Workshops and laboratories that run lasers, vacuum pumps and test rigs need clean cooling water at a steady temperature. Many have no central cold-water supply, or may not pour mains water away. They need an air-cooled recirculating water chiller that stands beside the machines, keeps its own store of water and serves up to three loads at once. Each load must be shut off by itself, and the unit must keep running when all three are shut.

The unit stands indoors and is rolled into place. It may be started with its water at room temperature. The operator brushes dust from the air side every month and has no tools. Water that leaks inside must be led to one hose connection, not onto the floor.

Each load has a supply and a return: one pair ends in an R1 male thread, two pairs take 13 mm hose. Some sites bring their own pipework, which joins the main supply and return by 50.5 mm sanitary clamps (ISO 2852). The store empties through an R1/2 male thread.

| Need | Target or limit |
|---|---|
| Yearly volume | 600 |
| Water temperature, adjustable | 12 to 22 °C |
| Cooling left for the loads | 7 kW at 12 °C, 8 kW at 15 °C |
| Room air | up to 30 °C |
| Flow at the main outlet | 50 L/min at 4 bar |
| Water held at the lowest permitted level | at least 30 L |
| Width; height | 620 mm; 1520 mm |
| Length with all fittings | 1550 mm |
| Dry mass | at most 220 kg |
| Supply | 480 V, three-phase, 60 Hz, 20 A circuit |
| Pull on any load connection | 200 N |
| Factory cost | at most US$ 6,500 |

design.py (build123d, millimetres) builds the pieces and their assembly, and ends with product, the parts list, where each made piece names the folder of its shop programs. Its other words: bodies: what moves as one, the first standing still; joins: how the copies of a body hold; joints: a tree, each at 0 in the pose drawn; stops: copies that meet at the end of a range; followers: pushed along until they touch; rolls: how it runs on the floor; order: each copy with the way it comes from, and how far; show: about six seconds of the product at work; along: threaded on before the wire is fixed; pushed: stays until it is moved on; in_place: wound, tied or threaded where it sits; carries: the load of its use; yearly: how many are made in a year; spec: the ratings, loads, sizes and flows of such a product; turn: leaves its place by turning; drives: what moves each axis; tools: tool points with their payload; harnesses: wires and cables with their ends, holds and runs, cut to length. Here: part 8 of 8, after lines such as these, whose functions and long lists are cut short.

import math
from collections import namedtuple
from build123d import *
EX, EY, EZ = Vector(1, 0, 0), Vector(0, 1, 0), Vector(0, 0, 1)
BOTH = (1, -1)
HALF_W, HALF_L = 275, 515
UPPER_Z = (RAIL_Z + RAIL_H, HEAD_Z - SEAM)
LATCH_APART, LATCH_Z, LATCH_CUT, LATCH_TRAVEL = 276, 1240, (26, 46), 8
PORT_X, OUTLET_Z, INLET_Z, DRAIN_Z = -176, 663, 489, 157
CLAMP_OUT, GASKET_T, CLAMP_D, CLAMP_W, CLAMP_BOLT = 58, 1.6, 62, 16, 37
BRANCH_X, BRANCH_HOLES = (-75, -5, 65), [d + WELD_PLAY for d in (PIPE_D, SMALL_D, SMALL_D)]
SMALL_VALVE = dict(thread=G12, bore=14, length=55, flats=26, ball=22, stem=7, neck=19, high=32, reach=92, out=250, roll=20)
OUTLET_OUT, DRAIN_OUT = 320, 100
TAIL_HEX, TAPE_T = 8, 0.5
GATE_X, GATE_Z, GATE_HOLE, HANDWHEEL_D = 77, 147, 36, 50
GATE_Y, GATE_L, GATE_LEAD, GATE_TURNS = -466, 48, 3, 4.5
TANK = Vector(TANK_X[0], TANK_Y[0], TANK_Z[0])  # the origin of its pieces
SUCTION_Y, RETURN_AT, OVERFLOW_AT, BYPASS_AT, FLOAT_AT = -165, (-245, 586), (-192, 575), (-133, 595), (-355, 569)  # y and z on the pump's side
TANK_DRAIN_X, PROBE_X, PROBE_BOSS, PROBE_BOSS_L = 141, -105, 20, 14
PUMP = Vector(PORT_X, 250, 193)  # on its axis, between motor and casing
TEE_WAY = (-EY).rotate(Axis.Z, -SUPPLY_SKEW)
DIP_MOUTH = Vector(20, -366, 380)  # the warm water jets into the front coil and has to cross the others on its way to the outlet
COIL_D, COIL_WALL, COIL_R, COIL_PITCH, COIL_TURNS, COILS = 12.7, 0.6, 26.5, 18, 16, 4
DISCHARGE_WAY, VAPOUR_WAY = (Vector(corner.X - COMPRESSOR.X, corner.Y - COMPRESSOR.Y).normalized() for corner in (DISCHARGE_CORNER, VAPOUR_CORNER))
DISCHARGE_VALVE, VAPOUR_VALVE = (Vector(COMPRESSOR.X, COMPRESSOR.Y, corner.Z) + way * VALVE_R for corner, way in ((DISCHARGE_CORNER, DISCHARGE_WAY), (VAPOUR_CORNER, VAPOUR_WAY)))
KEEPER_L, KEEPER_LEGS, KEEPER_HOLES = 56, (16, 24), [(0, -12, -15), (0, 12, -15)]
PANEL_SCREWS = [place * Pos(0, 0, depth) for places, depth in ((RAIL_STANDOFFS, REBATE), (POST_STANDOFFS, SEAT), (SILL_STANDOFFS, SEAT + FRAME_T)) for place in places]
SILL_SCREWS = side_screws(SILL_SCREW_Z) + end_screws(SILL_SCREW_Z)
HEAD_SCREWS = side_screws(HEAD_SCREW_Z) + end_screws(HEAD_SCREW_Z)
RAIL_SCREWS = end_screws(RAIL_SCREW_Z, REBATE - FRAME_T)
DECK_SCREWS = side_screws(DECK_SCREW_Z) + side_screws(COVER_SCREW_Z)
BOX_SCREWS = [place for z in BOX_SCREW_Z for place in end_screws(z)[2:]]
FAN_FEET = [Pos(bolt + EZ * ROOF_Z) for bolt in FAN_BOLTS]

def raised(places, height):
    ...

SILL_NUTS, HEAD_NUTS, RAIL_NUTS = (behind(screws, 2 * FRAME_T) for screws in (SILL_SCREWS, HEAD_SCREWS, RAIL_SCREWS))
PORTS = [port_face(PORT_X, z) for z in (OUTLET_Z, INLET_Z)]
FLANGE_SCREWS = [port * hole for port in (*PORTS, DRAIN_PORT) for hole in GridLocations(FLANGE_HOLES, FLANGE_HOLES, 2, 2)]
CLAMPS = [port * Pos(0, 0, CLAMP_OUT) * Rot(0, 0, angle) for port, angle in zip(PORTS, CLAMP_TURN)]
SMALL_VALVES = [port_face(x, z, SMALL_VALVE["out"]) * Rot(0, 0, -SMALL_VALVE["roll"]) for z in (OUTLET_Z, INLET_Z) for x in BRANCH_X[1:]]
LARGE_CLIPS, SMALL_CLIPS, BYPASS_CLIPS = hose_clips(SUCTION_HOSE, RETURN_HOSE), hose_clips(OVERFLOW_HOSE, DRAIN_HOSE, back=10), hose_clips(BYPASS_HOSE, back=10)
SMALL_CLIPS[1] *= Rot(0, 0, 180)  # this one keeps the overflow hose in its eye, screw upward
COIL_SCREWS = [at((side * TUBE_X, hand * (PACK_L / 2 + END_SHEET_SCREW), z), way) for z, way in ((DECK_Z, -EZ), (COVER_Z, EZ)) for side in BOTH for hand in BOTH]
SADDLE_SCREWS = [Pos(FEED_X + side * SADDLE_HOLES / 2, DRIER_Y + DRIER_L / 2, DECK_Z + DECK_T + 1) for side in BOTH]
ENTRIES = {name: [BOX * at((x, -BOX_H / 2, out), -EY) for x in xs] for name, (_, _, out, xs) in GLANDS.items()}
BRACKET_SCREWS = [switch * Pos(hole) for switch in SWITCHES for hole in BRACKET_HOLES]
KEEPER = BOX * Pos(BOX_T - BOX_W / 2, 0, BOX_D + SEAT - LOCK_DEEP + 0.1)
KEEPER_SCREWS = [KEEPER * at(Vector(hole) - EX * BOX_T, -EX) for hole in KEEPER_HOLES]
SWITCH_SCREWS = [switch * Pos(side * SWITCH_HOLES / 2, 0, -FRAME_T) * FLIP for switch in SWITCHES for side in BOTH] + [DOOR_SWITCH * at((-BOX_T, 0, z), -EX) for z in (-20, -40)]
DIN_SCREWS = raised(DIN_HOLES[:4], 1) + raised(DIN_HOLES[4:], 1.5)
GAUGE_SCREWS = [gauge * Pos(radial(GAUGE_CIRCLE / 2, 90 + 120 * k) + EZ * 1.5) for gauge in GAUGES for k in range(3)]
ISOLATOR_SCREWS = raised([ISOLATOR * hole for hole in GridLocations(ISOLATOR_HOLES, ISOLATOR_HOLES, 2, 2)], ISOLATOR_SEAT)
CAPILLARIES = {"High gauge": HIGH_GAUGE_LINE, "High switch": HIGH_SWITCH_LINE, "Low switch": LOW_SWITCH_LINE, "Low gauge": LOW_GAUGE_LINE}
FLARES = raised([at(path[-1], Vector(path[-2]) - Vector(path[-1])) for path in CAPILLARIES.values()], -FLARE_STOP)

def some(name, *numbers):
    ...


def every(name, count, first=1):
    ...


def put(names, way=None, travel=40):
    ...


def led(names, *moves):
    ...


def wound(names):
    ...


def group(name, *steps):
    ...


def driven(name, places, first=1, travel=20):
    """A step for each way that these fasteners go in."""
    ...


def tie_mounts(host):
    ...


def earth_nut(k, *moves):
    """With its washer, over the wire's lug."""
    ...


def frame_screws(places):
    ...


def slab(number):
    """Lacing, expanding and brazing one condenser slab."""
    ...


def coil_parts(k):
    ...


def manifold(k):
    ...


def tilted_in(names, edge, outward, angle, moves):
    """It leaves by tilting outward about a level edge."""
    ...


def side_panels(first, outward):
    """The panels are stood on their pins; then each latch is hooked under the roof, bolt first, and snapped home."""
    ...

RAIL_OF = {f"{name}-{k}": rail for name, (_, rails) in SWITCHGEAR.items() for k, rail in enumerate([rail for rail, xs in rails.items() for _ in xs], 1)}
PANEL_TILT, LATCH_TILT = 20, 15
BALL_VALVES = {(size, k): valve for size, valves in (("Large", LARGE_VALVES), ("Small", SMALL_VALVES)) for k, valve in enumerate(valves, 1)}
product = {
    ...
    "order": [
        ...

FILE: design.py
        group("supply pipe", put("Union tail-1"), put("Union nut-1", TEE_WAY, 50), put("Supply pipe-1", TEE_WAY), put("Bypass nozzle-1", EZ), put("Outlet socket-1", -EY), put("Port flange-1", -EY), put("Union gasket-1", -TEE_WAY)),
        led("@supply pipe", TEE_WAY * 15, EX * -150),
        put("Swivel seal-3", EZ), put("Bypass hose-1", -EX), put("Bypass clip-1", -EX, 100), put("Bypass clip-2", -EX),
        {"put": ["Bypass elbow-1"], "along": "Bypass hose-1"},  # the hose bends up until the nut is over the nozzle
        group("return port", put("Port socket-1"), put("Port flange-2", -EY), put("Large elbow-3", EY), put("Large tail-3", -EZ)),
        group("return hose", put("Return hose-1"), {"put": ["Return sleeve-1"], "along": "Return hose-1"}, put(every("Large hose clip", 2, 3), EZ), put("@return port", EZ, 50)), put("@return hose", -EZ),
        group("drain port", put("Drain socket-1"), put("Drain flange-1", -EY), put("Small elbow-2", EY), put("Small tail-2", EX)),
        group("drain hose", put("Drain hose-1"), put("Small hose clip-3", EX), put("Small hose clip-4", -EX), put("@drain port", -EX)), led("@drain hose", EX * -30, EZ * 15, EY * -100),
        led("Small hose clip-1", EZ * -80, EX * -150), {"put": ["Overflow hose-1"], "in_place": "threaded"}, led("Small hose clip-2", SMALL_CLIPS[1].z_axis.direction * -20, EX * 90, EZ * 600),
        wound(["Suction lagging-1", *every("Elbow lagging", 2), "Tee lagging-1"]), wound(["Supply lagging-1", "Bypass lagging-1"]), wound([*every("Sleeve tie", 4), "Suction tie-1"]),
        # Compressor
        group("compressor", put(["Compressor shell-1", "Compressor crank-1", "Compressor terminal box-1", "Oil glass-1", "Oil window-1"]),
              put("Discharge valve-1", DISCHARGE_WAY), put("Suction valve-1", VAPOUR_WAY), put("Discharge line-1", DISCHARGE_WAY),
              put(every("Compressor mount", 4), -EZ), put(every("Mount sleeve", 4), -EZ)),
        led("@compressor", VAPOUR_WAY * -24, EZ * 600), *[put(name, EZ, 55) for name in every("Mount washer", 4) + every("Lock washer", 4, 9) + every("Mount bolt", 4)],
        *[group(f"{name.lower()} line", put(f"{name} capillary-1"), *[put(f"Flare {part}-{k}", -FLARES[k - 1].z_axis.direction, 30) for part in ("nut", "sleeve")]) for k, name in enumerate(CAPILLARIES, 1)],
        put("@low gauge line", EZ, 500), put("@low switch line", EZ, 500), put("@high gauge line", EZ, 500), led("@high switch line", EZ * 20, EX * -40, EZ * 500),
        # Posts and electrical box
        *[step for nut, (hand, k, way, standoffs) in enumerate((("Right", 1, EX - EY, (1,)), ("Left", 1, -EX - EY, (2,)), ("Right", 2, EY - EX, (3, 5)), ("Left", 2, EX + EY, (4, 6))), 45) for step in (
            group(f"{hand.lower()} post {k}", put(f"{hand} post-{k}"), *[put(every("Hinge post half", 2), EY)] * ((hand, k) == ("Right", 2)), put(some("Post standoff", *standoffs), EY * way.Y),
                  put(f"Clinch nut-{nut}", -EY * way.Y)),
            led(f"@{hand.lower()} post {k}", EZ * 8, way * 70))],
        put("Centre post-1", EX), put("Centre post-2", -EX), *frame_screws(SILL_SCREWS),
        group("switchgear", put("Mounting plate-1"), put([*every("Board standoff", 5), "Earth stud-1"], EY), put(every("Small clinch nut", 6, 5), -EY),
              put(["Upper DIN rail-1", "Lower DIN rail-1", "Wiring duct-1", "Main board-1"], EY),
              *driven("Box screw", DIN_SCREWS, 7, 50), put(every("Board screw", 5), EY), *[put(device, EY) for device in RAIL_OF], *earth_nut(1)),
        group("keeper", put("Lock keeper-1"), put(every("Small clinch nut", 2, 11), -EX)),
        *[group(f"{side.lower()} switch", put([f"{side} {part}-1" for part in ("pressure switch", "switch contacts", "switch cover")]), put(f"Switch cover screw-{k}", -EY), put(f"Switch bracket-{k}", EY),
                put(every("Box screw", 2, 2 * k - 1), EY)) for k, side in enumerate(("High", "Low"), 1)],
        group("electrical box", put("Box wrapper-1"), put("Box bottom-1", -EZ), put("Bonding stud-1", EZ), put("Bonding stud-2", EX), put("Box top-1", EZ), *[put(rim, EY) for rim in every("Box rim", 2)],
              put(every("Plate standoff", 4) + every("Clinch nut", 4, 17), -EY), put(every("Clip standoff", 6) + every("Small clinch nut", 4, 13), EY),
              *[put([copy for name, places in ENTRIES.items() for copy in every(name + part, len(places))], way, 20) for part, way in (("", -EZ), (" nut", EZ))],
              put(["Box grommet-1", *every("Small grommet", 2, 3)], EZ),
              put("@high switch", -EY), put("@low switch", -EY), *driven("Box screw", BRACKET_SCREWS, 19),
              put("@switchgear", EY, 200), put(every("Box screw", 4, 13), EY), led("Door switch-1", EX * -3, EY * 70), *driven("Box screw", SWITCH_SCREWS[4:], 5), *tie_mounts("Box wrapper-1"),
              led("@keeper", EX * -3, EY * 70), *driven("Box screw", KEEPER_SCREWS, 17), *earth_nut(2), put("Duct lid-1", EY, 120), put(["Isolator drive-1", "Isolator shaft-1"], EY, 120)),
        led("@electrical box", EZ * 14, EY * -3, EZ * 940), *frame_screws(BOX_SCREWS), *earth_nut(5, EZ * 65, EY * 150),
        {"put": every("Capillary clip", 6), "in_place": "opened"}, put(every("Box screw", 6, 23), -EY, 15),
        # Condenser deck, lowered onto the discharge, feed and equaliser lines
        slab(1), slab(2),
        group("liquid line", put("Copper tee-2"), *[put(names, -EY) for names in (
            "Liquid line-1", "Filter drier-1", "Liquid link-1", "Solenoid valve-1", "Liquid link-2", ["Sight glass-1", "Sight window-1"], "Liquid link-3",
            ["Expansion valve-1", "Expansion head-1"])]),
        group("condenser", put("@slab 1"), put("@liquid line", -EX), put("Copper tee-1", -EX), put("Gas link-1", -EY), put("Copper elbow-1", -EY), put("@slab 2", -EX)),
        *[group(f"coil cover {k}", put(f"Coil cover-{k}"), put(every("Clinch nut", 4, 5 + 4 * k), -side * EX, 20), put(f"Coil foam strip-{k + 2}", -EZ)) for k, side in enumerate(BOTH, 1)],
        group("deck", put("Deck-1"), put(every("Clinch nut", 4), -EX), put(every("Clinch nut", 4, 5), EX), put(every("Coil foam strip", 2) + every("Grommet", 3) + every("Small grommet", 2), EZ), *tie_mounts("Deck-1"),
              put("@condenser", EZ, 280), put("Drier saddle-1", EZ, 80), put("@coil cover 1", EZ), put("@coil cover 2", EZ), *driven("Sheet screw", COIL_SCREWS + SADDLE_SCREWS),
              put("Solenoid coil-1", EZ, 60), put("Solenoid nut-1", EZ), *tie_mounts("Coil cover-1"), *tie_mounts("End sheet-2")),
        put("@deck", EZ, 850), *frame_screws(DECK_SCREWS), {"put": ["Phial capillary-1"], "in_place": "threaded"}, put("Sensing phial-1", EY),
        wound(every("Phial strap", 2) + every("Header lagging", 2)), wound(["Feed lagging-1", "Vapour lagging-1"]), put("Left valve lagging-1", EZ.cross(DISCHARGE_WAY)), put("Right valve lagging-1", -EZ.cross(DISCHARGE_WAY)), wound("Discharge lagging-1"),
        # Rails, roof and fans
        group("port rail", put("End rail-1"), put(every("Rail pin", 2), EZ), put(every("Rail standoff", 2), -EY), led(every("Small clinch nut", 2, 3), EZ * 10, EY * 30)), put("@port rail", -EY),
        group("control rail", put("End rail-2"), put(every("Rail pin", 2, 3), EZ)), put("@control rail", EY), *frame_screws(RAIL_SCREWS),
        group("roof", put("Roof-1"), put(every("Fan collar", 2), EZ), put(every("Fan nut", 8), -EZ), *driven("Clinch nut", HEAD_NUTS, 33), put(every("Roof grommet", 2), EZ)), put("@roof", EZ, 80), *frame_screws(HEAD_SCREWS),
        *[put([f"Fan {part}-{k}" for part in ("guard", "stator", "rotor")], EZ, 100) for k in (1, 2)], put(every("Fan washer", 8), EZ, 70), put(every("Toothed washer", 8, 6), EZ, 70),
        *driven("Fan bolt", FAN_FEET, travel=80),
        # Port end
        put("Port panel-1", -EY), put(every("Port panel shim", 2), -EY), *[led(every("Port panel screw", 2, first), way * 130, EY * 60, EX * -200) for first, way in ((1, EZ), (3, -EZ))],
        *driven("Stainless screw", FLANGE_SCREWS), group("tank panel", put("Tank panel-1"), put("Fill grommet-1", -EY)), put("@tank panel", -EY, 60),
        tilted_in("Upper panel-1", (0, -HALF_L, UPPER_Z[0]), -EY, PANEL_TILT, [EZ * 2, EY * -60]),
        put([*every("Port ferrule", 2), "Drain stub-1", "Fill elbow-1", "Handwheel-1", "Housing tail-1"], -EY), put("Handwheel nut-1", -EY),
        put("Funnel foot-1", EZ), put("Funnel tube-1", EZ), put("Funnel cap-1", EZ),

        put(every("Clamp gasket", 2), -EY), manifold(2), put("@manifold 2", -EY), manifold(1), put("@manifold 1", -EY),
        *[put(f"Clamp {part}-{k}", side * clamp.y_axis.direction, 45) for k, clamp in enumerate(CLAMPS, 1) for part, side in (("lower jaw", -1), ("upper jaw", 1), ("wing nut", 1))],
        put(every("Strap screw", 2), -EY), put(every("Strap nut", 2), EY, 20),
        # Control end and side panels
        group("gauge panel", put("Gauge panel-1"), *[put([f"Gauge {part}-{k}" for part in ("case", "dial", "window")], EY, 70) for k in (1, 2)], *driven("Gauge screw", GAUGE_SCREWS), put("Cord gland-1", EY), put("Cord gland nut-1", -EY)),
        put("@gauge panel", EY, 80),
        group("display board", put("Display board-1"), put("Display-1", EY), *[put([f"Key switch-{k}", key], EY) for k, key in enumerate(every("Menu key", 4) + every("Run key", 2), 1)]),
        group("fascia", put("Fascia-1"), put("Display window-1", -EY), put(every("Light pipe", 2), EY)),
        group("hood", put("Controller hood-1"), put("Hood grommet-1", -EZ)),
        group("control panel", put("Control panel-1"), put(every("Fascia standoff", 4) + every("Hood stud", 4), EY), put("@fascia", EY), put(every("Board screw", 4, 6), EY), put("@display board", -EY),
              put(every("Board screw", 4, 10), -EY), put(["Stop body-1", "Stop button-1"], EY), put("Stop contacts-1", -EY), put("@hood", -EY, 70), put(every("Hood nut", 4), -EY, 70)),
        tilted_in("@control panel", (0, HALF_L, UPPER_Z[0]), EY, PANEL_TILT, [EZ * 2, EY * 60]), *driven("Panel screw", PANEL_SCREWS),
        *earth_nut(3),
        group("door", put("Door-1"), put(every("Hinge door half", 2), EY), put("Bonding stud-3", -EY), put("Door seal-1", -EY), put("Lock body-1", EY), put("Lock nut-1", -EY), put("Lock tongue-1", -EY), *earth_nut(4)),
        {**led("@door", EY - EX * 11, EY * 60), "turn": {"at": (KEEPER * Pos(KEEPER_LEGS[0], 0)).position, "axis": -EZ, "angle": 3.5}}, put(every("Hinge pin", 2), EZ, 65),
        put(["Isolator plate-1", "Isolator handle-1"], EY), *driven("Isolator screw", ISOLATOR_SCREWS),
        put(every("Hot label", 2), EX), put(every("Hot label", 2, 3), -EX),
        *side_panels(1, EX), *side_panels(3, -EX),
    ],

    "show": [
        {"move": {f"{size.lower()} valve {k}": 90 for size, k in BALL_VALVES}, "seconds": 1.2},
        {"move": {"pump": 1080}, "seconds": 0.6, "steady": True},
        {"move": {"pump": 5400, "compressor": 4320, "fan 1": 2160, "fan 2": 2160}, "seconds": 2.6, "steady": True},
        {"move": {**{f"latch {k}": LATCH_TRAVEL for k in range(1, 5)}, "isolator": 90, "lock": 90, "drain valve": 360 * GATE_TURNS}, "seconds": 0.8},
        {"move": {"side panel 1": PANEL_TILT, "side panel 2": PANEL_TILT, "door": 110}, "seconds": 1.2},
    ],

    "spec": {
        "grams": 170000,
        "size": [2 * HALF_W, None, 1378], "volts": 480, "watts": 5200, "range_c": [10, 25], "bar": 6.3, "rpm": 3450,
        "wetted": ["Near tank wall-1", "Far tank wall-1", "Tank floor-1", *[copy for k in range(1, COILS + 1) for copy in coil_parts(k)], "Pump casing-1", "Riser-1", "Supply pipe-1", *every("Manifold tube", 2),
                   "Dip pipe-1", "Distributor-1", *every("Large valve body", 2), *every("Small valve body", 4), "Drain valve body-1", "Suction hose-1", "Return hose-1"], "meets": ["water"],
        "mates": [*[[f"Load nipple-{k}", "R1", (BRANCH_X[0], -HALF_L - OUTLET_OUT, z), -EY] for k, z in enumerate((OUTLET_Z, INLET_Z), 1)], ["Drain stub-1", "R1/2", (PORT_X, -HALF_L - DRAIN_OUT, DRAIN_Z), -EY],
                  *[[f"Port ferrule-{k}", "sanitary clamp 50.5, ISO 2852", face.position, -EY] for k, face in enumerate(raised(PORTS, CLAMP_OUT - GASKET_T / 2), 1)],
                  *[[f"Load tail-{k}", "hose 13", face.position, -EY] for k, face in enumerate(raised(SMALL_VALVES, SMALL_VALVE["length"] / 2 + TAIL_HEX), 1)]],
        "flows": [
            {"of": "water", "bar": 6.3, "in": (TANK.X, SUCTION_Y, PUMP.Z), "out": (BRANCH_X[0], 3 - HALF_L - OUTLET_OUT, OUTLET_Z), "open": {"large valve 1": 90}, "shut": {"large valve 1": 0}, "bore": 20},
            {"of": "water", "bar": 1, "in": (BRANCH_X[0], 3 - HALF_L - OUTLET_OUT, INLET_Z), "out": DIP_MOUTH + EZ * 3, "open": {"large valve 2": 90}, "shut": {"large valve 2": 0}, "bore": 20},
            {"of": "water", "bar": 0.05, "in": (TANK_DRAIN_X, TANK.Y, GATE_Z), "out": (PORT_X, 3 - HALF_L - DRAIN_OUT, DRAIN_Z), "open": {"drain valve": 360 * GATE_TURNS}, "shut": {"drain valve": 0}, "bore": 9},
            {"of": "refrigerant R407C", "bar": 22.6, "in": DISCHARGE_VALVE, "out": VAPOUR_VALVE, "bore": 4},
        ],
        "loads": [{"in": "Supply pipe-1", "bar": 10}, {"in": "Manifold tube-1", "bar": 10}, {"in": "Discharge line-1", "bar": 28}, {"in": "Hairpin-1", "bar": 28}, {"in": "Lower evaporator coil-1", "bar": 22.6}],
    },
}
